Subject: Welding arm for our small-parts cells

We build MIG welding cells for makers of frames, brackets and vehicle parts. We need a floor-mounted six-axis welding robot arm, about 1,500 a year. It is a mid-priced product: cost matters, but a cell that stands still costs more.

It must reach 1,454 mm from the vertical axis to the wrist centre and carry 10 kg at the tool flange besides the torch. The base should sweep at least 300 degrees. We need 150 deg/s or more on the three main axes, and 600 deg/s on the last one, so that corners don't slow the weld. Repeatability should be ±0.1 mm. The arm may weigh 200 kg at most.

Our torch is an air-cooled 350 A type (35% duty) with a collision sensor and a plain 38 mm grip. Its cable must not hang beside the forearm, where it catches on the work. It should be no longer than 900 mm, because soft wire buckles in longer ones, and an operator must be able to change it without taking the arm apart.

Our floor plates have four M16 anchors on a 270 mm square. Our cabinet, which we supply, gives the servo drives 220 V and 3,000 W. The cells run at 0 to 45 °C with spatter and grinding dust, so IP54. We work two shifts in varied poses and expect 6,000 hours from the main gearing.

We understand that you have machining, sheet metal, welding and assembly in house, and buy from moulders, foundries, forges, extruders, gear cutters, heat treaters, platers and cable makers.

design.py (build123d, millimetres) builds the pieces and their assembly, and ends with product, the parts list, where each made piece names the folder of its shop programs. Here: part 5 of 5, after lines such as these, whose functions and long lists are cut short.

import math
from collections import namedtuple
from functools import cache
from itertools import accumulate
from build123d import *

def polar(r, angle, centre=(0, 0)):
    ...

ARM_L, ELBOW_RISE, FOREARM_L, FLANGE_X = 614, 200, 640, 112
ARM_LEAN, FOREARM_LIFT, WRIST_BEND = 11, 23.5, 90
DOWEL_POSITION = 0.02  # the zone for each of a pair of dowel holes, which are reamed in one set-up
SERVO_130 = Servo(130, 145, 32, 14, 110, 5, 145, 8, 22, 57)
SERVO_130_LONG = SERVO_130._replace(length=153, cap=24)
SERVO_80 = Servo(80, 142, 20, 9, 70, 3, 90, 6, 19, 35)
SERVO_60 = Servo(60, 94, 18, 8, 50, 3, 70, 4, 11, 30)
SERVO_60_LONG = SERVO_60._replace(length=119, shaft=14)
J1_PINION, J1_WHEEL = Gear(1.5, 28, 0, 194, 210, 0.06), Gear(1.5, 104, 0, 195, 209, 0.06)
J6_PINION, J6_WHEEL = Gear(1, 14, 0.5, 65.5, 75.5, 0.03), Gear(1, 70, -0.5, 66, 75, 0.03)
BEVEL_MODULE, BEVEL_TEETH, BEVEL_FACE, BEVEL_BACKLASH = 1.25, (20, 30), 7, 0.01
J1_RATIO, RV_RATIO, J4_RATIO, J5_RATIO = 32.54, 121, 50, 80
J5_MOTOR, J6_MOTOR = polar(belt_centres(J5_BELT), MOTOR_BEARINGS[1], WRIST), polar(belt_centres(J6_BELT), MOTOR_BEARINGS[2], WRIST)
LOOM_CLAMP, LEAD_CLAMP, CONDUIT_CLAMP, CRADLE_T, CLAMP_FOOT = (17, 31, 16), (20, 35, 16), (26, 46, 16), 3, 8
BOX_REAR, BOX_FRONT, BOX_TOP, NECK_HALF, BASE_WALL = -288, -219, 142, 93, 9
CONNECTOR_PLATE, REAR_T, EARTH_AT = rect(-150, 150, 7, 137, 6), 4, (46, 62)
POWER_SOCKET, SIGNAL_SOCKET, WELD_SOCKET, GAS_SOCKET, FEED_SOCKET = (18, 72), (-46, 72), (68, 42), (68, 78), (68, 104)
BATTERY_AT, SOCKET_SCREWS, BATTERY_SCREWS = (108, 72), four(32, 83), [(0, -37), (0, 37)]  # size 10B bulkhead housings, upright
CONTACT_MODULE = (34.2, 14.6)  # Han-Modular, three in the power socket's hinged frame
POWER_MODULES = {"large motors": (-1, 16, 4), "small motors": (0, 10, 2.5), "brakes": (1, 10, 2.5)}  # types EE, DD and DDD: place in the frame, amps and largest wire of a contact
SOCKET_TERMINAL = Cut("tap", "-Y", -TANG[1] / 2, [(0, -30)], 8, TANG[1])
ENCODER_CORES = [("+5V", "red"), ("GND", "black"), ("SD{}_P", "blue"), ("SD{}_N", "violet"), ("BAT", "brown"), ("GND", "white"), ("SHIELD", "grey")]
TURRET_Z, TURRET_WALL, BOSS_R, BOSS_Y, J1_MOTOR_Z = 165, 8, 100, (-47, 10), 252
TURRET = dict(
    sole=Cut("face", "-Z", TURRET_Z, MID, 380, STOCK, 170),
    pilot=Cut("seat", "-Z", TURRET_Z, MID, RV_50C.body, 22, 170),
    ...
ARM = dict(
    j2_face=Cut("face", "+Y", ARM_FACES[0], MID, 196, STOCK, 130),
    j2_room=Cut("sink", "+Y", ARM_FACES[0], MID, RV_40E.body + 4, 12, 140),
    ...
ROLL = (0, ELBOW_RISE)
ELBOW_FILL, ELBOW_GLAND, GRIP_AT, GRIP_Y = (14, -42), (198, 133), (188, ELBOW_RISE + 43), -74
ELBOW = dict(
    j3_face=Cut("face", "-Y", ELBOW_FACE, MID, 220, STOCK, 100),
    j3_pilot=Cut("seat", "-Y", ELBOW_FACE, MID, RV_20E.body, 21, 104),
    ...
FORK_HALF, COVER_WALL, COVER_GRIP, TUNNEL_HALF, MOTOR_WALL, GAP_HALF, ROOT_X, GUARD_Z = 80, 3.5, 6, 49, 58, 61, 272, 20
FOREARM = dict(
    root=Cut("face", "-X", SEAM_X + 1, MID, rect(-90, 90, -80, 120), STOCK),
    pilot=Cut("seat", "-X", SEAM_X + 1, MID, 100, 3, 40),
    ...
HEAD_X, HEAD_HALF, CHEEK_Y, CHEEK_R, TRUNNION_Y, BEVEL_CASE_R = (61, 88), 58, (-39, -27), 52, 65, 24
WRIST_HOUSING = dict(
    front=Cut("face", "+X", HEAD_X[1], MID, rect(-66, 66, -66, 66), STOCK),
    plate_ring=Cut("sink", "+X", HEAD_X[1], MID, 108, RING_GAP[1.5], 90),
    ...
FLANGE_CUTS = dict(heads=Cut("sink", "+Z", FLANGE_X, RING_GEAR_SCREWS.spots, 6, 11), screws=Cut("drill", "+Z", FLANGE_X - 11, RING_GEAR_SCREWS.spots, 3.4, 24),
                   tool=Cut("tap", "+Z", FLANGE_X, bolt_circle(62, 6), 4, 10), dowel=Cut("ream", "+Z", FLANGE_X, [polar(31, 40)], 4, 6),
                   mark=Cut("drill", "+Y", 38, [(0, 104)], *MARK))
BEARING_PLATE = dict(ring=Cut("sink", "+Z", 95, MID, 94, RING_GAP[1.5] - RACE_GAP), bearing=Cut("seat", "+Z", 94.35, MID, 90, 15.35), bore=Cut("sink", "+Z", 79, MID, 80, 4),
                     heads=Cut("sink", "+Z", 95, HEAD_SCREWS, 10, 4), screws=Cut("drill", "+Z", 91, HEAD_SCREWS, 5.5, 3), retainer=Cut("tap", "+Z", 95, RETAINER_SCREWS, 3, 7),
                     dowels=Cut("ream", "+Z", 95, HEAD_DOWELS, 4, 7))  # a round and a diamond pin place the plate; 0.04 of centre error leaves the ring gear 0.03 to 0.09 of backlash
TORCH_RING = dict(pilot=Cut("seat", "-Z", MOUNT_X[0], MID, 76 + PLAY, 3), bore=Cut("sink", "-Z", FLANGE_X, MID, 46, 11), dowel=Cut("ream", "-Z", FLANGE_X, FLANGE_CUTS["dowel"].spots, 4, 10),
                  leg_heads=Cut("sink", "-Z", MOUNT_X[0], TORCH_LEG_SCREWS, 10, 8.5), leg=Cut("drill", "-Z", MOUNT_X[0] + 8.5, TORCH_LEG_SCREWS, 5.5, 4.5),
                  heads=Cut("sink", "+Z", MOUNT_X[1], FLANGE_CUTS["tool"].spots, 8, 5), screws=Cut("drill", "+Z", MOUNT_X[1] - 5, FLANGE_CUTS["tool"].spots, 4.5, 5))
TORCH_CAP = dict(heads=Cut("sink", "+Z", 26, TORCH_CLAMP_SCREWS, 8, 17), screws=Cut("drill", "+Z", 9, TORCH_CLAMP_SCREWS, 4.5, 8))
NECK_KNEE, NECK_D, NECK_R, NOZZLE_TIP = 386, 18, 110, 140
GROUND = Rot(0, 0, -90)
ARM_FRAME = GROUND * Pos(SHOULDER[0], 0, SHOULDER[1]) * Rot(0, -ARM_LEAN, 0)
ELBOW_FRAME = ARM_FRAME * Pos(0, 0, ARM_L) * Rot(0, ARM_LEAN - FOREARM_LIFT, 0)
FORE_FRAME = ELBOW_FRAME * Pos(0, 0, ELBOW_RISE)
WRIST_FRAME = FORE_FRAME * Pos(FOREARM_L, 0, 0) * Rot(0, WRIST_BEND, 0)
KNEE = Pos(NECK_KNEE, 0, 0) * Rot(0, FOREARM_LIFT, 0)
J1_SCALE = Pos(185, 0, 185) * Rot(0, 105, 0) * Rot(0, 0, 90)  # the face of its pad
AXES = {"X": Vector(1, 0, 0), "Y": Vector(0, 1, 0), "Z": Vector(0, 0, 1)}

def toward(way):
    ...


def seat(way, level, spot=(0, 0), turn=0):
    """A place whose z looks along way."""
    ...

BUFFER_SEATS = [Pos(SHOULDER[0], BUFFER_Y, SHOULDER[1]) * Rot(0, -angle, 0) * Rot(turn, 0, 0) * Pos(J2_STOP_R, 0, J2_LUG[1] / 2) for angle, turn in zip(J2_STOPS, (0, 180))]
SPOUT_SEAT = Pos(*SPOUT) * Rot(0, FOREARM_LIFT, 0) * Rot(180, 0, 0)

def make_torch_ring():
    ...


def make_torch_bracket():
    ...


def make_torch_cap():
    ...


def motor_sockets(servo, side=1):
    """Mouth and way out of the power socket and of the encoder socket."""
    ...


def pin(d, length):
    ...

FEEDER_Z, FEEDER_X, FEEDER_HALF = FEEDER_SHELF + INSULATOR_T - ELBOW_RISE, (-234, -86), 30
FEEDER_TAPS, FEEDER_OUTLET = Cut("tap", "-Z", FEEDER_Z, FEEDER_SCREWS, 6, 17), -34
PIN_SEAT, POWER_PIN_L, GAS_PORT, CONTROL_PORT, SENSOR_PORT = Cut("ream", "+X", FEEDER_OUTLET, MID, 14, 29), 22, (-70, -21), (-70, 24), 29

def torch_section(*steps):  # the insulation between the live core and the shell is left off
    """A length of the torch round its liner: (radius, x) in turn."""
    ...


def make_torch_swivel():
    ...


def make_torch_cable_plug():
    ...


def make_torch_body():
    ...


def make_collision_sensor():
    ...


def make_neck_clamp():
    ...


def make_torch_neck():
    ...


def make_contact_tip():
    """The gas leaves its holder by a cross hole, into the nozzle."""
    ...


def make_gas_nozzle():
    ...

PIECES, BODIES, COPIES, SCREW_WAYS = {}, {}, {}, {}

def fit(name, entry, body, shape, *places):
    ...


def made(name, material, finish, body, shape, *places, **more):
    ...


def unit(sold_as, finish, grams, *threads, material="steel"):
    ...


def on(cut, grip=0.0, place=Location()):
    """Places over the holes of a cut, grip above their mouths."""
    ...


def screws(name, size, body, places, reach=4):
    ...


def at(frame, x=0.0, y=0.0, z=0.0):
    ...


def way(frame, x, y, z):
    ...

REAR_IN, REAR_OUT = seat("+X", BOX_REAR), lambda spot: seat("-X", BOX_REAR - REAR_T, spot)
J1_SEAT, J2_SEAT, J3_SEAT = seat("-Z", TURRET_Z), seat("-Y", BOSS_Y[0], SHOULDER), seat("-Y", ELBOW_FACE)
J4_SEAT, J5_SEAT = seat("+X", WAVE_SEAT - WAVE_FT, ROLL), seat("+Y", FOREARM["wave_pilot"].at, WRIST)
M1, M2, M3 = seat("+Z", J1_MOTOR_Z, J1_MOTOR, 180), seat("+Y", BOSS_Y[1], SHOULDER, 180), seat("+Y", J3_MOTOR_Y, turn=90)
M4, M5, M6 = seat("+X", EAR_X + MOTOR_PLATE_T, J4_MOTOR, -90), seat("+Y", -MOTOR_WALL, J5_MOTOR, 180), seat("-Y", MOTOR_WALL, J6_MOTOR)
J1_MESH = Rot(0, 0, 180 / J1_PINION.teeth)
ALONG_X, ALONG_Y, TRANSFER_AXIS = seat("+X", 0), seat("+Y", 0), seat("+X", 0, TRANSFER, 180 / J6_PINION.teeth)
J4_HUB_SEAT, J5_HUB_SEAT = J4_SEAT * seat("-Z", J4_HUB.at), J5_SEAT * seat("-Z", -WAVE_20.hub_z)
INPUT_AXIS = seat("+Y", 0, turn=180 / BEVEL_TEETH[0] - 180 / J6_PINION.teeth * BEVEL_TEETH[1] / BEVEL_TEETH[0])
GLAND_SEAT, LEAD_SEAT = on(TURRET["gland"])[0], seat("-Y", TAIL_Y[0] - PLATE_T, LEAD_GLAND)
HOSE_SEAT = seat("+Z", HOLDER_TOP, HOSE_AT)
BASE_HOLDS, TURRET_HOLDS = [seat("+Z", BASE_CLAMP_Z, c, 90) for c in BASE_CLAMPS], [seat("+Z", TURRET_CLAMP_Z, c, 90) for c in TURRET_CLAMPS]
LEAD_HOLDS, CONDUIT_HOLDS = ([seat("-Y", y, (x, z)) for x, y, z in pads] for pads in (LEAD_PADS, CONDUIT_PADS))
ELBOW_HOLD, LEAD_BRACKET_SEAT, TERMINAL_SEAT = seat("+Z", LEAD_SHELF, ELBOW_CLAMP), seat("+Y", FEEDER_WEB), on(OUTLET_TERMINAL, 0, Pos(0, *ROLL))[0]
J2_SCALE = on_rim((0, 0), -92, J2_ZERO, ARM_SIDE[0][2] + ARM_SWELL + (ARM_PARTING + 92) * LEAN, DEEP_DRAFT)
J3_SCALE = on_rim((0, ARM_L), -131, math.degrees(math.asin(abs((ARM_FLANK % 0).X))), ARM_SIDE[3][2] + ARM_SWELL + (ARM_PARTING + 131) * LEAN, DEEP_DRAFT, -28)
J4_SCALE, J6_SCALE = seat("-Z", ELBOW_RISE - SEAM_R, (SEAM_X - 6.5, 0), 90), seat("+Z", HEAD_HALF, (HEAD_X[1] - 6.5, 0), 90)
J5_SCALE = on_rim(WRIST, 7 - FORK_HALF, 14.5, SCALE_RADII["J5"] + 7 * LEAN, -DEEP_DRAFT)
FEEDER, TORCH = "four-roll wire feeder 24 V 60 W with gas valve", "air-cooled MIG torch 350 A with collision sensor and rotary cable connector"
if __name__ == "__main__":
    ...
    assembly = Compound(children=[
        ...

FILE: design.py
        *screws("Ring gear screw, thread lock", "ISO4762 M3x30", "flange", on(FLANGE_CUTS["screws"], 0, ALONG_X)),  # Ring gear screw, thread lock
        *made("Torch ring", "aluminium 6061-T6", "#a6a6a8 anodised", "flange", make_torch_ring(), ALONG_X),  # Torch ring
        *fit("Tool dowel", {"bought": "ISO2338 4x12"}, "flange", pin(4, 12), *on(FLANGE_CUTS["dowel"], -6, ALONG_X)),  # Tool dowel
        *screws("Tool screw", "ISO4762 M4x12", "flange", on(TORCH_RING["screws"], 0, ALONG_X)),  # Tool screw
        *made("Torch bracket", "aluminium 6061-T6", "#a6a6a8 anodised", "flange", make_torch_bracket()),  # Torch bracket
        *screws("Torch bracket screw", "ISO4762 M5x16", "flange", on(TORCH_RING["leg"], 0, ALONG_X)),  # Torch bracket screw
        *made("Torch cap", "aluminium 6061-T6", "#a6a6a8 anodised", "flange", make_torch_cap()),  # Torch cap
        *screws("Torch cap screw", "ISO4762 M4x16", "flange", on(TORCH_CAP["screws"])),  # Torch cap screw
        *fit("Torch swivel", unit(TORCH, "black plastic", 50, material="brass"), "wrist", make_torch_swivel()),  # Torch swivel
        *fit("Torch cable plug", unit(TORCH, "black plastic", 60, material="brass"), "flange", make_torch_cable_plug()),  # Torch cable plug
        *fit("Torch body", unit(TORCH, "copper", 520, material="brass"), "flange", make_torch_body()),  # Torch body
        *fit("Collision sensor", unit(TORCH, "#b0b0b2 anodised", 240, material="aluminium"), "flange", make_collision_sensor()),  # Collision sensor
        *fit("Torch boot", unit(TORCH, "#666668 plastic", 70, material="PA6"), "flange", torch_section((23, 279), (23, 294, 3), (17, 305, 1), (19, 309, 1.5), (19, 313, 1.5), (15, 315), (15, 324))),  # Torch boot
        *fit("Neck clamp", unit(TORCH, "copper", 200, material="brass"), "flange", make_neck_clamp()),  # Neck clamp
        *fit("Torch neck", unit(TORCH, "#6e6e70 plastic", 130, material="copper"), "flange", make_torch_neck()),  # Torch neck
        *fit("Gas diffuser", unit(TORCH, "copper", 25, material="brass"), "flange", torch_section((9.6, 49), (9.6, 60)), KNEE),  # Gas diffuser
        *fit("Nozzle insulator", unit(TORCH, "#6e6e70 plastic", 8, material="bakelite"), "flange", torch_section((10, 60), (10, 75), (8, 75), (8, 95)), KNEE),  # Nozzle insulator
        *fit("Contact tip", unit(TORCH, "copper", 12, material="copper"), "flange", make_contact_tip(), KNEE),  # Contact tip
        *fit("Gas nozzle", unit(TORCH, "nickel", 55, material="copper"), "flange", make_gas_nozzle(), KNEE),  # Gas nozzle
    ])

    def copies(*names):
        return [copy for name in names for copy in COPIES.get(name, [name])]

    def first(*names):
        return {"put": copies(*names)}

    def put(frame, side, travel, *names):
        return {"put": copies(*names), "from": way(frame, *toward(side)), "travel": travel}

    def drive(*names):
        return [{"put": COPIES[name], "from": SCREW_WAYS[name][0], "travel": SCREW_WAYS[name][1]} for name in names]

    def from_below(legs, *names):
        """Up into the forearm, then back and up in turn; the legs are counted from the seat, and the first is upright."""
        return {"put": copies(*names), "path": [[v * length for v in way(F, *toward(("-Z", "+X")[k % 2]))] for k, length in enumerate((*legs, 140)) if length]}

    def past_sockets(name):
        """In at the back of its window, past the sockets of the J5 motor, then forward."""
        return {"put": copies(name), "path": [[v * 3 for v in way(F, -1, 0, 0)], [v * 150 for v in way(F, 0, 1, 0)]]}

    def stuck(frame, copy):
        return put(frame, "+Z", 10, copy)

    def group(name, *steps):
        return {"group": name, "steps": list(steps)}

    def rings(name, k=1):
        return f"{name} bearing inner ring-{k}", f"{name} bearing outer ring-{k}"

    def reducer(axis, frame):
        return group(f"{axis} reducer", first(f"{axis} reducer case", f"{axis} reducer carrier"), put(frame, "+Y", 25, f"{axis} case O-ring"))

    def belt_on(axis):
        return {"put": copies(f"{axis} belt"), "in_place": "wound"}  # the endless belt is slipped over its pulleys, then tensioned by the motor's slotted plate

    def belt_drive(axis, rotor, key, frame, plate):
        return group(f"{axis} drive", first(f"{axis} motor", rotor), put(frame, "-Z", 40, plate), *drive(f"{axis} motor screw"), put(frame, "+X", 10, key),
                     put(frame, "-Z", 30, f"{axis} motor pulley"), *drive(f"{axis} hub screw, thread lock"))

    def flanged(name, frame):
        return group(name, first(name), put(frame, "-Z", 12, f"{name} flange-1"), put(frame, "+Z", 12, f"{name} flange-2"))

    G, A, E, F, W = GROUND, ARM_FRAME, ELBOW_FRAME, FORE_FRAME, WRIST_FRAME
    torch = [name for name, entry in PIECES.items() if entry.get("bought") == TORCH]
    order = [
        first("Base"), put(G, "+Z", 50, "Inlet O-ring"), put(G, "+Y", 20, "Grease plug-1"),
        group("cable tube", first("Cable tube"), put(G, "+Z", 120, "Tube O-ring")),
        group("waist gear", first("J1 reducer carrier", "J1 reducer case", "J1 reducer input"), put(G, "+Z", 30, "J1 case O-ring"), put(G, "-Z", 130, "@cable tube"), *drive("Tube screw"),
              put(G, "+Z", 50, "Centre gear"), *drive("Centre gear screw, thread lock"), put(G, "+Z", 40, *rings("Centre"))),
        group("turret", first("Turret"), put(G, "-Z", 80, "J1 seal"), put(G, "-Z", 90, "@waist gear"), *drive("J1 case screw"), put(G, "-Z", 60, "Stop pin-1"), put(G, "-Z", 30, "Stop sleeve-1"),
              *[put(G * place, "+Z", 20, copy) for place, copy in zip(BUFFER_SEATS, COPIES["Stop buffer"])],
              put(G, "+Z", 20, "Grease plug-2", "Grease plug-3", "Motor O-ring-1"), put(G, "+Y", 20, "Motor O-ring-2"), put(G, "+Z", 50, "Conduit gland-1")),
        # Base and turret are joined in a turn-over stand; once the hatch is shut, the robot stays on its sole.
        put(G, "+Z", 80, "@turret"), *drive("J1 carrier screw"), put(G, "-Z", 15, "Base hatch"), *drive("Hatch screw"),
        put(G, "+Z", 140, "Tube liner"), put(G, "+Z", 70, "Diaphragm"), put(G, "+Z", 70, "Diaphragm ring"), *drive("Diaphragm screw, thread lock"),
        group("J1 drive", first("J1 motor", "J1 motor rotor"), put(G * M1 * J1_MESH, "+X", 15, "Motor key-1"), put(G, "-Z", 60, "Waist pinion"), put(G, "-Z", 10, "Pinion washer"), *drive("Pinion screw, thread lock")),
        put(G, "+Z", 200, "@J1 drive"), *drive("J1 motor screw"),
        reducer("J2", G), put(G, "-Y", 60, "@J2 reducer"), *drive("J2 case screw"),
        group("J2 drive", first("J2 motor", "J2 motor rotor"), put(G * M2, "+X", 15, "Motor key-2"), put(G, "-Y", 60, "J2 reducer input gear"), *drive("J2 draw bolt, thread lock")),
        put(G, "+Y", 120, "@J2 drive"), *drive("J2 motor screw"),
        group("lower arm", first("Lower arm"), put(A, "+Y", 30, "Shoulder O-ring", "Elbow O-ring"), put(A, "-Z", 20, "Grease plug-4"), put(A, "+Z", 20, "Grease plug-5")),
        put(G, "-Y", 20, "Shoulder dowel"), put(G, "-Y", 60, "@lower arm"), put(G, "-Y", 10, "Shoulder washer"), *drive("Shoulder screw"),
        group("J3 drive", first("J3 motor", "J3 motor rotor"), put(E * M3, "+X", 15, "J3 motor key"), put(E, "-Y", 40, "J3 reducer input gear"), *drive("J3 draw bolt, thread lock")),
        belt_drive("J4", "J4 motor rotor", "J4 motor key", E * M4, "Roll motor plate"), reducer("J3", E),
        group("elbow", first("Elbow housing"), put(E, "-Y", 50, "@J3 reducer"), *drive("J3 case screw"), put(E, "-Y", 60, "Stop pin-2", "Stop pin-3", "Elbow dowel"), put(E, "-Y", 30, "Stop sleeve-2", "Stop sleeve-3"),
              put(E, "-Z", 20, "Grease plug-6"), put(E, "+Y", 60, "J3 motor O-ring"),
              put(E, "+Y", 160, "@J3 drive"), *drive("J3 motor screw"), put(E, "+Y", 20, "Motor lead gland"),
              put(E, "-X", 80, "J4 reducer housing", "J4 reducer output", "J4 wave generator"), *drive("J4 housing screw"),
              put(E, "+X", 110, "Roll shaft"), *drive("Roll shaft screw"), put(E, "+X", 40, *rings("Roll")), put(E, "+X", 30, "J4 seal"),
              put(E, "-X", 30, "J4 pulley"), *drive("J4 pulley screw, thread lock"), put(E, "+X", 200, "Liner tube"), put(E, "+X", 90, "Liner nose"),
              put(E, "+X", 40, "@J4 drive"), *drive("J4 plate screw"), belt_on("J4"), put(E, "-Y", 50, "Cable grip-1")),
        put(E, "+Y", 60, "@elbow"), put(A, "-Y", 10, "Elbow washer"), *drive("Elbow screw"),
        group("forearm", first("Forearm"), put(F, "-X", 20, "Cable grip-2")), put(F, "+X", 40, "@forearm"),
        *[from_below(legs, *[copy for copy, (_, z) in zip(COPIES[name], FOREARM["bolts"].spots) if (z > GUARD_Z) == upper]) for name in ("Forearm washer", "Forearm screw") for legs, upper in (((0, 55, 25, 26), True), ((0, 81), False))],
        group("output", first("Bearing plate"), put(W, "+X", 25, *rings("Flange")), put(W, "+X", 10, "Retainer O-ring"), put(W, "+X", 15, "Retaining ring"), *drive("Retainer screw, thread lock"),
              put(W, "+X", 15, "J6 front seal"), put(W, "+X", 35, "Tool flange"), put(W, "-X", 15, "Ring gear"), *drive("Ring gear screw, thread lock")),
        group("wrist", first("Wrist housing"), put(W, "+X", 35, "J6 rear seal"), put(W, "-X", 95, "Needle bearing cup", "Needle bearing needles"), put(W, "-X", 60, *rings("Shaft", 3)), put(W, "-X", 50, "Circlip"),
              put(W, "+X", 90, "Transfer shaft"), put(W, "-X", 50, "Shim-3"), put(W, "-X", 50, "Wheel key"), put(W, "-X", 50, "Bevel wheel"),
              put(W, "-X", 40, "Hub washer-3"), *drive("Bevel wheel screw, thread lock"), put(W, "+X", 10, "Plate O-ring", "Plate dowel", "Plate diamond pin"), put(W, "+X", 40, "@output"), *drive("Bearing plate screw"),
              put(W, "+Z", 12, *COPIES["Grease screw, thread sealant"][:2]), put(W, "-Z", 12, *COPIES["Grease screw, thread sealant"][2:])),
        put(F, "+X", 130, "@wrist"), put(F, "-Y", 60, "J5 reducer housing", "J5 reducer output", "J5 wave generator"), *drive("J5 housing screw", "Wrist screw"),
        group("input shaft", first("Input shaft"), put(W, "-Y", 20, *rings("Shaft", 1)), put(W, "-Y", 15, "Shim-1"), put(W, "-Y", 15, "Input key-1"), put(W, "-Y", 20, "Bevel pinion"),
              put(W, "-Y", 10, "Hub washer-1"), *drive("Bevel pinion screw, thread lock")),

        group("trunnion", first("Trunnion"), put(W, "-Y", 20, *rings("Trunnion")), put(W, "+Y", 20, "J6 input seal"), put(W, "-Y", 40, "@input shaft"), put(W, "+Y", 25, "Wave washer"),
              put(W, "+Y", 20, *rings("Shaft", 2)), put(W, "+Y", 15, "Shim-2"), put(W, "+Y", 15, "Input key-2")),
        put(W, "+Y", 25, "Trunnion O-ring"), put(W, "+Y", 40, "@trunnion"), *drive("Trunnion screw"), put(W, "-X", 15, "End cap"),
        # The wrist belts pass no flange: with the motor slid forward, the driven pulley is laid in its belt's loop, and both go onto the hub together.
        belt_drive("J5", "Wrist motor rotor-1", "Wrist motor key-1", F * M5, "Wrist motor plate-1"), put(F, "-Y", 150, "@J5 drive"), *drive("J5 plate screw"), belt_on("J5"),
        flanged("J5 pulley", F * J5_HUB_SEAT), put(F, "-Y", 20, "@J5 pulley"), *drive("J5 pulley screw, thread lock"),
        belt_drive("J6", "Wrist motor rotor-2", "Wrist motor key-2", F * M6, "Wrist motor plate-2"), past_sockets("@J6 drive"), *drive("J6 plate screw"), belt_on("J6"),
        flanged("J6 pulley", W * INPUT_AXIS), put(W, "+Y", 25, "@J6 pulley"), put(W, "+Y", 10, "Hub washer-2"), *drive("J6 pulley screw, thread lock"),
        group("gland plate", first("Gland plate"), put(G, "-Y", 20, "Lead gland", "Blanking plug"), put(G, "+Y", 20, "Gland nut")),
        group("side cover", first("Side cover"), put(G, "-Z", 20, "Conduit gland-2")),
        group("belt cover", first("Belt cover"), put(E, "+X", 35, "Belt cover seal")), put(E, "-X", 40, "@belt cover"), *drive("Belt cover screw"),
        group("feeder", first("Wire feeder"), put(E, "+X", 20, "Feeder outlet"), *drive("Outlet screw"), put(E, "+Z", 20, "Feeder pressure knob")),
        put(E, "+Z", 10, "Feeder bracket"), *drive("Bracket screw, thread lock"), put(E, "-Y", 10, "Lead bracket"), *drive("Lead bracket screw, thread lock"),
        put(G, "+Z", 40, "Loom cradle-2", "Cable cradle-2"), put(A, "-Y", 60, "Cable cradle-3", "Cable cradle-4", "Conduit cradle"), put(E, "+Z", 10, "Cable cradle-5"),
        put(E, "+Z", 20, "Feeder insulator"), put(E, "+Z", 40, "@feeder"), *drive("Feeder screw"),
        put(G, "+Z", 40, "Loom clamp-2", "Cable clamp-2"), *drive("Turret clamp screw"), put(A, "-Y", 60, "Cable clamp-3", "Cable clamp-4", "Conduit clamp"), *drive("Arm clamp screw"),
        put(E, "+Z", 30, "Cable clamp-5"), *drive("Elbow clamp screw"), put(E, "-Y", 10, "Terminal washer"), *drive("Outlet terminal screw, thread lock"), put(E, "-Y", 30, "Terminal cap"),
        # Loom and lead are drawn out of the rear window by the slack of their loops, and are clamped to the plate's bracket outside the base.
        group("connector plate", first("Connector plate"), put(G, "-X", 30, "Power socket", "Signal socket", "Battery box", "Welding socket", "Gas union", "Feeder socket"), *drive("Socket screw"),
              put(G, "+X", 25, "Welding socket nut", "Panel nut", "Standoff", "Plate earth washer"), put(G, "+X", 20, "Encoder board"), put(G, "+X", 20, "Loom bracket"),
              *drive("Loom bracket screw, thread lock", "Plate earth screw", "Board screw", "Socket terminal screw, thread lock"),
              put(G, "+Z", 10, "Loom cradle-1", "Cable cradle-1"), put(G, "+Z", 30, "Loom clamp-1", "Cable clamp-1"), *drive("Base clamp screw")),
        put(G, "-X", 135, "@connector plate"), *drive("Connector plate screw"), put(G, "-Y", 30, "@gland plate"), *drive("Gland plate screw"), put(E, "-Y", 30, "@side cover"), *drive("Side cover screw"),
        put(G, "+Z", 15, "Turret lid"), *drive("Lid screw"), put(G, "+Z", 20, "Conduit holder"), *drive("Holder screw"),
        put(G, "+Z", 25, "Guide bush"), put(G, "-Z", 20, "Guide bush nut"), put(G, "+Z", 10, "Earth washer"), *drive("Earth screw"),
        group("guard", first("Cable guard"), stuck(F, "Guard gasket"), put(F, "+X", 12, "Edge trim")), from_below((1.5, 68), "@guard"), *drive("Guard screw"),
        put(F, "-Y", 25, "Right fork cover"), *drive("Right cover screw"), put(F, "+Y", 30, "Left fork cover"), *drive("Left cover screw"),
        group("torch mount", first("Torch ring"), put(W, "+X", 20, "Torch bracket"), *drive("Torch bracket screw")),
        put(W, "+X", 15, "Tool dowel"), put(W, "+X", 20, "@torch mount"), *drive("Tool screw"), put(W, "+Z", 70, *torch), put(W, "+Z", 40, "Torch cap"), *drive("Torch cap screw"),
        put(E, "+X", 32, "Power pin"), *drive("Pin clamp screw"),
        # The scales are stuck on after the robot is calibrated, each with its long tick against the dot on the next link.
        stuck(G * J1_SCALE, "Flat scale-1"), stuck(A * J2_SCALE, "J2 scale"), stuck(A * J3_SCALE, "Flat scale-2"), stuck(E * J4_SCALE, "J4 scale"), stuck(F * J5_SCALE, "J5 scale"), stuck(W * J6_SCALE, "Flat scale-3")]

    # The cabinet, which is left out, supplies and fuses these rails; its stop circuit takes the first two away, and the brakes close.
    #   220 V from six servo drives, by the power socket: J1 9 A, J2 12 A, J3 4 A, J4 2.6 A, J5 and J6 1.6 A a phase, each with its earth
    #   24 V from six brake outputs, by the power socket: J1 and J2 0.8 A, J3 0.5 A, J4 to J6 0.3 A
    #   5 V 0.55 A and a data pair for each encoder, by the signal socket and the encoder board; 3.6 V from the battery keeps their turns
    # The power socket's 16 A module takes the phases and earths of J1 and J2, the 250 V one the other phases, and the third all brakes and the other earths.
    # Phases and brake of axis k reach the sealed plug mk, and its encoder cable runs from the board's Jk to the sealed plug sk.
    # The arm loom serves J1 to J4; the wrist loom, for J5 and J6, is plugged to it under the elbow's side cover.
    # Each screen is pin 7 at both ends; the board joins it to the connector plate by its four standoffs, and to the cabinet's screen by the signal socket.
    # The earth core also ends on its own screw in the connector plate; the foot has a second screw for the earth of the cell.
    # The welding set supplies 350 A at 35% duty (207 A without end), shielding gas, and 24 V for the feeder's motor and valve, all in the welding lead.
    # The feeder's outlet passes the collision sensor's pair from its M8 socket to pins 5 and 6 of its M12 socket.
    def end(copy, by, frame, spot, out, **more):
        return {"on": copy, "by": by, "at": at(frame, *spot), "out": way(frame, *out), **more}

    def hold(frame, spot, along, **by):
        return {**by, "at": at(frame, *spot), "along": way(frame, *along)}

    def saddle(copy, frame, clamp=LEAD_CLAMP):
        return hold(frame, (0, 0, CRADLE_T + clamp[0] / 2), (0, 1, 0), by=copy, after=copy)

    def sleeved(*via, cover="sleeve"):
        return {"via": list(via), "cover": cover}

    def waist_loop(side, y):
        """Half a turn of slack round the base's drum, which takes up the turning of J1, then up the tube."""
        return [at(G, x, side * v, z) for x, v, z in ((-104, 58, 38), (-40, 102, 32), (50, 90, 32), (96, 40, 30), (58, 4, 44), (5, y, 112), (2, y, 176), (0, y, 238), (-44, y + 14, 284))]

    def roll_coil():
        """Two loose turns round the roll shaft's neck, which J4 winds and unwinds."""
        return [at(F, GRIP_AT[0] + 2 * k, *polar(46 - k / 3, 90 - 45 * k)) for k in range(14)]

    motors = [(G * M1, SERVO_130, 1, "M23 6", "M12 8", "AWG14", 9, 0.8), (G * M2, SERVO_130_LONG, -1, "M23 6", "M12 8", "AWG12", 12, 0.8),
              (E * M3, SERVO_80, -1, "M12 power 6", "M12 8", "AWG20", 4, 0.5), (E * M4, SERVO_60_LONG, 1, "M12 power 6", "M8 8", "AWG22", 2.6, 0.3),
              (F * M5, SERVO_60, -1, "M12 power 6", "M8 8", "AWG22", 1.6, 0.3), (F * M6, SERVO_60, 1, "M12 power 6", "M8 8", "AWG22", 1.6, 0.3)]
    inline = {"wrist power": ("Micro-Fit 2x6", (158, -142, 176)), "wrist signal": ("Nano-Fit 2x7", (158, -144, 202))}
    loom_ends, wrist_ends = ({name: {"by": by, "body": "elbow", "at": at(E, *spot), "out": way(E, out, 0, 0), "row": way(E, 0, 0, 1), "mates": f"{other}.{name}", "fitted_in_place": out > 0}
                              for name, (by, spot) in inline.items()} for out, other in ((-1, "Wrist loom"), (1, "Arm loom")))
    for name, (place, amps, mm2) in POWER_MODULES.items():
        loom_ends[name] = end("Connector plate-1", "heavy-duty", G * REAR_OUT(POWER_SOCKET), (0, place * CONTACT_MODULE[1], -16), (0, 0, -1), drawn="Power socket-1", amps=amps, mm2=mm2, keyed="by coding pins")
    contacts_taken = dict.fromkeys(POWER_MODULES, 0)
    loom_wires, loom_cables, wrist_wires, wrist_cables = [], [], [], []

    def encoder_cable(k, start, stop, skip=(0, 0)):
        return {"kind": "3x2x0.14 screened robot cable", "d": 4.4, "from": start, "to": stop,
                "cores": [[net.format(k), str(pin + skip[0]), str(pin + skip[1]), colour, 0.09 * (pin < 3)] for pin, (net, colour) in enumerate(ENCODER_CORES, 1)]}

    for k, (frame, size, side, *plugs, gauge, amps, brake) in enumerate(motors, 1):
        in_wrist = k > 4
        for name, by, socket in zip("ms", plugs, motor_sockets(size, side)):
            (wrist_ends if in_wrist else loom_ends)[f"{name}{k}"] = end(f"J{k} motor-1", by, frame, *socket, row=way(frame, 1, 0, 0), fitted_in_place=k in (3, 4), keyed="by length and a label")
        loom_ends[f"e{k}"] = {"board": "Encoder board-1", "ref": f"J{k}", "keyed": "by a label", "fitted_in_place": True}
        cores = [(f"U{k}", f"{gauge} red", amps), (f"V{k}", f"{gauge} white", amps), (f"W{k}", f"{gauge} black", amps), ("PE", f"{gauge} green-yellow", 0),
                 (f"BRAKE{k}", "AWG22 brown", brake), (f"BRAKE{k}_RETURN", "AWG22 blue", brake)]
        modules = ["large motors"] * 4 + ["brakes"] * 2 if size.frame == 130 else ["small motors"] * 3 + ["brakes"] * 3
        for pin, ((net, wire, load), module) in enumerate(zip(cores, modules), 1):
            contacts_taken[module] += 1
            parting = f"wrist power.{6 * (k - 5) + pin}" if in_wrist else f"m{k}.{pin}"
            loom_wires.append([net, f"{module}.{contacts_taken[module]}", parting, wire + " PTFE flex", load])
            wrist_wires += [[net, parting, f"m{k}.{pin}", wire + " PTFE flex", load]] * in_wrist
        skip = len(ENCODER_CORES) * (k - 5)
        loom_cables.append(encoder_cable(k, f"e{k}", "wrist signal", (0, skip)) if in_wrist else encoder_cable(k, f"e{k}", f"s{k}"))
        wrist_cables += [encoder_cable(k, "wrist signal", f"s{k}", (skip, 0))] * in_wrist
    loom_ends["earth"] = end("Plate earth screw-1", "ring M4", G * REAR_IN, (*EARTH_AT, 1.2), (0, 1, 0), row=way(G, 1, 0, 0))
    loom_wires.append(["PE", "large motors.9", "earth.1", "AWG12 green-yellow PTFE flex", 0])  # pin 9 is the frame's leading earth contact, beside that module
    FEED = E * Pos(0, *ROLL)
    harnesses = [
        {"name": "Arm loom", "after": "Feeder screw-1", "ends": loom_ends, "wires": loom_wires, "cables": loom_cables,
         "holds": {"base": saddle("Loom clamp-1", G * BASE_HOLDS[0], LOOM_CLAMP), "turret": saddle("Loom clamp-2", G * TURRET_HOLDS[0], LOOM_CLAMP),
                   "tail": hold(G, (-150, -108, 232), (1, -0.6, 0)), "waist": hold(G, (-52, -62, 300), (0, 1, 0.6)),
                   "foot": hold(G * GLAND_SEAT, (0, 0, 4), (0, 0, 1), by="Conduit gland-1"),
                   "low": saddle("Conduit clamp-1", A * CONDUIT_HOLDS[0], CONDUIT_CLAMP), "high": saddle("Conduit clamp-2", A * CONDUIT_HOLDS[1], CONDUIT_CLAMP),
                   "spout": hold(E * SPOUT_SEAT, (0, 0, 4), (0, 0, -1), by="Conduit gland-2"), "chamber": hold(E, (104, -146, 166), (0.8, 0.3, 0.6)),
                   "neck": hold(E * on(ELBOW["gland"])[0], (0, 0, 6), (0, 0, 1), by="Motor lead gland-1"), "ear": hold(E, (196, 92, 131), (-0.2, 1, -0.2))},
         "runs": [*[[name, 135, "base"] for name in POWER_MODULES], ["large motors", 66, "earth"], *[[f"e{k}", 150 if k < 4 else 135, "base"] for k in range(1, 7)],
                  sleeved("base", 740, *waist_loop(-1, 11), "turret", cover="braid"), ["turret", 135, at(G, -172, -62, 254), "tail"],
                  sleeved("tail", 160, at(G, -84, -110, 252), "waist"), sleeved("waist", 125, "m1"), ["waist", 165, "s1"],
                  sleeved("waist", 265, at(G, 20, 4, 322), at(G, 84, 40, 336), "m2"), ["waist", 340, at(G, 20, 4, 312), at(G, 90, 60, 320), at(G, 89, 122, 360), "s2"],
                  sleeved("tail", 210, at(G, -70, -148, 214), at(G, -20, -152, 212), "foot"),
                  sleeved("foot", 400, at(G, 36, -176, 342), at(G, 105, -216, 420), at(G, 136, -204, 502), "low", 350, at(A, 0, -188, 310), "high", 268, at(A, -24, -180, ARM_L), "spout", cover="sleeve 26"), ["spout", 72, "chamber"],
                  sleeved("chamber", 255, at(E, 160, -90, 160), at(E, 186, -44, 136), at(E, 197, 0, 134), "neck", 30.5, "ear"),
                  sleeved("ear", 290, at(E, 160, 76, 92), at(E, 112, 54, 44), at(E, 78, 50, -50), "m3"), ["ear", 286, at(E, 156, 82, 94), at(E, 106, 62, 46), at(E, 72, 68, -50), "s3"],
                  sleeved("ear", 100, at(E, 172, 124, 150), "m4"), ["ear", 100, at(E, 172, 116, 150), "s4"], ["chamber", 50, "wrist power"], ["chamber", 64, "wrist signal"]]},
        {"name": "Wrist loom", "after": "J6 belt-1", "ends": wrist_ends, "wires": wrist_wires, "cables": wrist_cables,
         "holds": {"grip": hold(E * on(ELBOW["grip"])[0], (0, 0, -3), (0, 0, 1), by="Cable grip-1"),
                   "root": hold(F * on(FOREARM["grip"])[0], (0, 0, -3), (0, 0, 1), by="Cable grip-2"), "fork": hold(F, (307.5, 17, 26.5), (1, 0.25, -0.1))},
         "runs": [["wrist power", 130, "grip"], ["wrist signal", 115, "grip"], sleeved("grip", 612, *roll_coil(), at(F, 232, 0, 34), "root", cover="braid"), ["root", 42, "fork"],
                  sleeved("fork", 100, "m5"), ["fork", 128, "s5"], sleeved("fork", 100, "m6"), ["fork", 94, at(F, 336, 24, 24), at(F, 358, 18, 34), "s6"]]},
        {"name": "Signal lead", "after": "Board screw-1",
         "ends": {"socket": end("Connector plate-1", "heavy-duty", G * REAR_OUT(SIGNAL_SOCKET), (0, 0, -16), (0, 0, -1), drawn="Signal socket-1", amps=10, keyed="by coding pins"), "board": {"board": "Encoder board-1", "ref": "J7"}},
         "runs": [sleeved("socket", 90, "board", cover="twisted")],
         "wires": [[net.format(k + 1), f"socket.{4 * k + pin}", f"board.{4 * k + pin}", f"AWG26 {colour} PTFE", 0.09 * (pin < 3)] for k in range(6) for pin, (net, colour) in enumerate(ENCODER_CORES[:4], 1)]
         + [["SHIELD", f"socket.{pin}", f"board.{pin}", "AWG26 grey PTFE", 0] for pin in (25, 26)]},
        {"name": "Battery lead", "after": "Board screw-1",
         "ends": {"battery": end("Battery box-1", "lead", G, (BOX_REAR - REAR_T + 18, BATTERY_AT[0], BATTERY_AT[1] + 24), (1, 0, 0)), "board": {"board": "Encoder board-1", "ref": "J8"}},
         "runs": [sleeved("battery", 232, at(G, -250, 60, 122), at(G, -250, -40, 122), "board", cover="twisted")],
         "wires": [["CELL", "battery.1", "board.1", "AWG24 red", 0.001], ["GND", "battery.2", "board.2", "AWG24 black", 0.001]]},
        {"name": "Welding lead", "after": "Feeder screw-1",
         "ends": {"weld": end("Socket terminal screw, thread lock-1", "ring M8", G * on(SOCKET_TERMINAL, 0, REAR_OUT(WELD_SOCKET))[0], (0, 0, 0), (0, -1, 0), row=[0, 0, 1]),
                  "gas": end("Gas union-1", "fitting", G * REAR_OUT(GAS_SOCKET), (0, 0, -14), (0, 0, -1)),
                  "control": end("Connector plate-1", "M12 8", G * REAR_OUT(FEED_SOCKET), (0, 0, -14), (0, 0, -1), drawn="Feeder socket-1"),  # its shell is M14
                  "block": end("Outlet terminal screw, thread lock-1", "ring M8", E * TERMINAL_SEAT, (0, 0, 0), (1, 0, 0), row=way(E, 0, -1, 0), fitted_in_place=True),
                  "valve": end("Feeder outlet-1", "fitting", FEED, (GAS_PORT[0], -24, GAS_PORT[1]), (0, -1, 0)),
                  "feeder": end("Feeder outlet-1", "M12 8", FEED, (CONTROL_PORT[0], -24, CONTROL_PORT[1]), (0, -1, 0), exit=way(E, 1, 0, 0), fitted_in_place=True)},
         "holds": {"base": saddle("Cable clamp-1", G * BASE_HOLDS[1]), "turret": saddle("Cable clamp-2", G * TURRET_HOLDS[1]),
                   "gland": hold(G * LEAD_SEAT, (0, 0, 12), (0, 0, 1), by="Lead gland-1"), "low": saddle("Cable clamp-3", A * LEAD_HOLDS[0]), "high": saddle("Cable clamp-4", A * LEAD_HOLDS[1]),
                   "elbow": saddle("Cable clamp-5", E * ELBOW_HOLD)},
         "runs": [["weld", 92, "base"], ["gas", 120, "base"], sleeved("control", 135, "base"),
                  sleeved("base", 720, *waist_loop(1, 10.5), "turret", cover="braid"),
                  sleeved("turret", 290, at(G, -205, -50, 264), at(G, -165, -135, 263), "gland", 610, at(G, -110, -262, 290), at(G, 60, -236, 420), "low", 204, "high", 458, at(G, 70, -234, 930), at(G, 20, -218, 1044), at(G, -2, -192, 1160), "elbow"),
                  ["elbow", 130, "block"], ["elbow", 140, "valve"], sleeved("elbow", 140, "feeder")],
         # The welding current runs in four cores, crimped into one lug at each end, which bear the twist; the feeder's motor has two contacts for each pole.
         "wires": [["WELD", "weld.1", "block.1", "16 mm2 silicone black", 52]] * 4
         + [[net, f"control.{pin}", f"feeder.{pin}", f"AWG22 {colour} PTFE flex", load] for pin, (net, colour, load) in enumerate(
             [("FEED+", "red", 1.25), ("FEED-", "black", 1.25), ("VALVE+", "brown", 0.3), ("VALVE-", "blue", 0.3), ("CRASH", "white", 0.02), ("CRASH_RETURN", "grey", 0.02),
              ("FEED+", "red", 1.25), ("FEED-", "black", 1.25)], 1)],
         "cables": [{"kind": "PTFE hose 6x4", "d": 6, "from": "gas", "to": "valve"}]},
        {"name": "Torch cable",
         "ends": {"feeder": end("Power pin-1", "mould", FEED, (FEEDER_OUTLET + POWER_PIN_L, 0, 0), (1, 0, 0)),
                  "sensor": end("Feeder outlet-1", "M8 3", FEED, (FEEDER_OUTLET - 20, 0, SENSOR_PORT), (1, 0, 0)), "torch": end("Torch swivel-1", "mould", W, (126, 0, 0), (-1, 0, 0))},
         "holds": {"pigtail": hold(FEED, (22, 0, 0), (1, 0, 0))},
         "runs": [["feeder", 34.2, "pigtail"], sleeved("sensor", 60, "pigtail"), sleeved("pigtail", 749, at(F, 60, 0, 0), at(F, 290, 0, 0), at(F, 560, 0, 10), at(W, 60, 0, 0), "torch")],
         "wires": [["WELD", "feeder.1", "torch.1", "10 mm2 silicone black", 35]] * 6  # six cores laid round the hose, and swaged together into pin and plug
         + [["CRASH", "sensor.1", "torch.2", "AWG24 white PTFE flex", 0.02], ["CRASH_RETURN", "sensor.3", "torch.3", "AWG24 grey PTFE flex", 0.02]],
         "cables": [{"kind": "gas hose with wire liner", "d": 6, "from": "feeder", "to": "torch"}]}]
    # The welding wire reaches the feeder in a Bowden conduit of 1.8 m, which slides through the holder's guide bush as J2 and J3 move.
    # Its other metre, from the bush to the wire drum, is left out with the drum
    wire_conduit = {"d": 14, "finish": "#c8323c plastic",
                    "through": [*[["turret", at(G * HOSE_SEAT, z=z), [0, 0, 1]] for z in (-12, 10)], ["elbow", at(F, -432, 0, -130), way(F, 0, 0, 1)], ["elbow", at(FEED, FEEDER_X[0] - 18), way(E, 1, 0, 0)]]}

    def hinge(name, parent, frame, axis, moves=None, *limits):
        return {"name": name, "type": "hinge", "on": parent, "moves": moves or name, "at": at(frame), "axis": way(frame, *AXES[axis]), **({"range": list(limits)} if limits else {})}

    def servo(joint, rated, peak, speed, rotor=None):
        return {"joint": joint, "by": copies(f"{joint} motor", rotor or f"{joint} motor rotor"), "rated": rated, "peak": peak, "speed": speed, "brake": True}

    def pose(j1, j2, lift, j4, j5, j6, seconds, **how):
        return {"move": {"J1": j1, "J2": j2 + ARM_LEAN, "J3": lift + j2 - elbow_up, "J4": j4, "J5": j5 - WRIST_BEND, "J6": j6}, "seconds": seconds, **how}

    def bored(cuts, *names, close=(), placed=()):
        return {"features": [{"at": at(middle), "d": cuts[name].size, "size": "H6" if name in close else "H7", **({"position": DOWEL_POSITION} if name in placed else {})}
                             for name in (*names, *close, *placed) for middle in on(cuts[name], -cuts[name].depth / 2)]}

    elbow_up = FOREARM_LIFT - ARM_LEAN
    pressed = [("J1 seal", "Turret"), ("Centre bearing inner ring", "Centre gear"), ("Blanking plug", "Gland plate"),
               ("Shoulder dowel", "J2 reducer carrier"), ("Elbow dowel", "J3 reducer carrier"), ("Tool dowel", "Tool flange"), ("Cable grip-1", "Elbow housing"), ("Cable grip-2", "Forearm"),
               ("Belt cover seal", "Belt cover"), ("Liner tube", "Roll shaft"), ("Liner nose", "Roll shaft"), ("Terminal cap", "Outlet terminal screw, thread lock"),
               ("J4 seal", "Elbow housing"), ("Roll bearing outer ring", "Elbow housing"), ("Roll bearing inner ring", "Roll shaft"),
               ("J6 input seal", "Trunnion"), ("Needle bearing cup", "Wrist housing"), ("Trunnion bearing inner ring", "Trunnion"), ("End cap", "Wrist housing"), ("J6 rear seal", "Wrist housing"), ("J6 front seal", "Retaining ring"),
               *zip(COPIES["Shaft bearing inner ring"], ["Input shaft"] * 2 + ["Transfer shaft"]), ("Plate dowel", "Wrist housing"), ("Plate diamond pin", "Wrist housing"),
               *zip(COPIES["Stop pin"], ["Turret"] + ["Elbow housing"] * 2), *zip(COPIES["Stop sleeve"], COPIES["Stop pin"])]
    glued = [*zip(COPIES["Flat scale"], ("Turret", "Lower arm", "Wrist housing")), ("J2 scale", "Lower arm"), ("J4 scale", "Elbow housing"), ("J5 scale", "Forearm"),
             ("Guard gasket", "Cable guard"), ("Edge trim", "Cable guard")]
    clamped = [("Torch body", "Torch cap"), ("Power pin", "Feeder outlet"), ("J4 motor rotor", "J4 motor pulley"), *zip(COPIES["Wrist motor rotor"], ("J5 motor pulley", "J6 motor pulley"))]
    staked = [(name, flange) for name in ("J5 pulley", "J6 pulley") for flange in COPIES[f"{name} flange"]]
    product = {
        "name": "six-axis welding robot arm",
        "yearly": 1500,
        "pieces": PIECES,
        "bodies": BODIES,
        "joins": [[*copies(*pair), how] for how, pairs in (("press", pressed), ("glue", glued), ("clamp", clamped), ("stake", staked)) for pair in pairs],
        "joints": [
            hinge("J1", "base", G * Pos(0, 0, TURRET_Z), "Z", "turret", -167, 167),
            hinge("J2", "turret", A * Pos(0, BOSS_Y[0], 0), "Y", "lower arm", -90 + ARM_LEAN, 155 + ARM_LEAN),
            hinge("J3", "lower arm", E * J3_SEAT, "Z", "elbow", -80 - elbow_up, 150 - elbow_up),
            hinge("J4", "elbow", E * J4_SEAT, "Z", "forearm", -190, 190),
            hinge("J5", "forearm", W, "Y", "wrist", -105 - WRIST_BEND, 130 - WRIST_BEND),
            hinge("J6", "wrist", W * Pos(HEAD_X[1], 0, 0), "X", "flange", -210, 210),
            hinge("J1 input", "turret", G * Pos(0, 0, J1_WHEEL.start), "Z"), hinge("J1 rotor", "turret", G * M1, "Z"),
            hinge("J2 rotor", "turret", G * M2, "Z"), hinge("J3 rotor", "elbow", E * M3, "Z"),
            hinge("J4 input", "elbow", E * J4_SEAT, "Z"), hinge("J4 rotor", "elbow", E * M4, "Z"),
            hinge("J5 input", "forearm", F * J5_SEAT, "Z"), hinge("J5 rotor", "forearm", F * M5, "Z"),
            hinge("J6 transfer", "wrist", W * TRANSFER_AXIS, "Z"), hinge("J6 input", "wrist", W * INPUT_AXIS, "Z"), hinge("J6 rotor", "forearm", F * seat("+Y", MOTOR_WALL, J6_MOTOR), "Z")],
        "couples": [
            {"follows": "J1 input", "drive": "J1", "ratio": -J1_RATIO, "between": copies("J1 reducer input", "J1 reducer carrier"), "unit": True},
            {"follows": "J1 rotor", "drive": "J1 input", "ratio": -J1_WHEEL.teeth / J1_PINION.teeth, "between": copies("Waist pinion", "Centre gear")},
            {"follows": "J2 rotor", "drive": "J2", "ratio": RV_RATIO, "between": copies("J2 reducer input gear", "J2 reducer carrier"), "unit": True},
            {"follows": "J3 rotor", "drive": "J3", "ratio": RV_RATIO, "between": copies("J3 reducer input gear", "J3 reducer carrier"), "unit": True},
            {"follows": "J4 input", "drive": "J4", "ratio": -J4_RATIO, "between": copies("J4 wave generator", "J4 reducer output"), "unit": True},
            {"follows": "J4 rotor", "drive": "J4 input", "between": copies("J4 motor pulley", "J4 pulley"), "belt": "J4 belt-1"},
            {"follows": "J5 input", "drive": "J5", "ratio": -J5_RATIO, "between": copies("J5 wave generator", "J5 reducer output"), "unit": True},
            {"follows": "J5 rotor", "drive": "J5 input", "between": copies("J5 motor pulley", "J5 pulley"), "belt": "J5 belt-1"},
            {"follows": "J6 transfer", "drive": "J6", "ratio": -J6_WHEEL.teeth / J6_PINION.teeth, "between": copies("Transfer shaft", "Ring gear")},
            {"follows": "J6 input", "drive": "J6 transfer", "ratio": -BEVEL_TEETH[1] / BEVEL_TEETH[0], "between": copies("Bevel pinion", "Bevel wheel")},
            # Bending J5 rolls the bevel pair too, and the J6 motor makes up for it; that term is left out here
            {"follows": "J6 rotor", "drive": "J6 input", "between": copies("J6 motor pulley", "J6 pulley"), "belt": "J6 belt-1"}],
        # Stretched out level with 10 kg besides the torch, J2 and J3 stay under what their motors give without end (620 and 232 N m). The cabinet holds J1 to 600, to spare the lower arm.
        "drives": [servo("J1", 460, 600, 169), servo("J2", 412, 1029, 169), servo("J3", 167, 412, 169),
                   servo("J4", 43, 130, 301), servo("J5", 24, 51, 220, "Wrist motor rotor-1"), {**servo("J6", 15, 30, 743, "Wrist motor rotor-2"), "with": "J5"}],
        "tools": [{"on": "Tool flange-1", "at": at(W, FLANGE_X), "payload_kg": 10}],
        "harnesses": harnesses,
        "cables": [wire_conduit],
        "order": order,
        "show": [pose(-35, 22, -12, 25, 62, -60, 1.5), pose(-30, 34, -14, 30, 50, -110, 0.7), pose(0, 24, -22, 0, 45, 0, 1.4, steady=True), pose(30, 34, -14, -30, 50, 110, 1.4, steady=True),
                 pose(35, 20, 0, -45, 30, 120, 0.7), pose(0, -ARM_LEAN, FOREARM_LIFT, 0, WRIST_BEND, 0, 1.3)],
        "tolerances": {"Turret": bored(TURRET, "pilot", "bearing", "j2_pilot"), "Elbow housing": bored(ELBOW, "j3_pilot", "wave_pilot", "bearing"), "Forearm": bored(FOREARM, "wave_pilot", "bearing"),
                       "Lower arm": bored(ARM, "j2_pilot", "j3_pilot"), "Wrist housing": bored(WRIST_HOUSING, "bearing", "trunnion", close=("needles",), placed=("dowels",)),
                       "Bearing plate": bored(BEARING_PLATE, "bearing", placed=("dowels",))},
        "stands": False,
        "mounted": ["Base-1"],
        "carries": [{"on": ["Tool flange-1"], "newtons": 98}],
        # Covers and plates are closed with a liquid gasket, which is left off
        "spec": {"grams": 178000, "volts": 220, "watts": 3000, "ip": 54, "celsius": [0, 45],
                 "flows": [{"of": "shielding gas", "bar": 2, "in": at(G * REAR_OUT(GAS_SOCKET), z=10), "out": at(W * KNEE, NOZZLE_TIP - 5, 5.6), "bore": 2.5}]}}
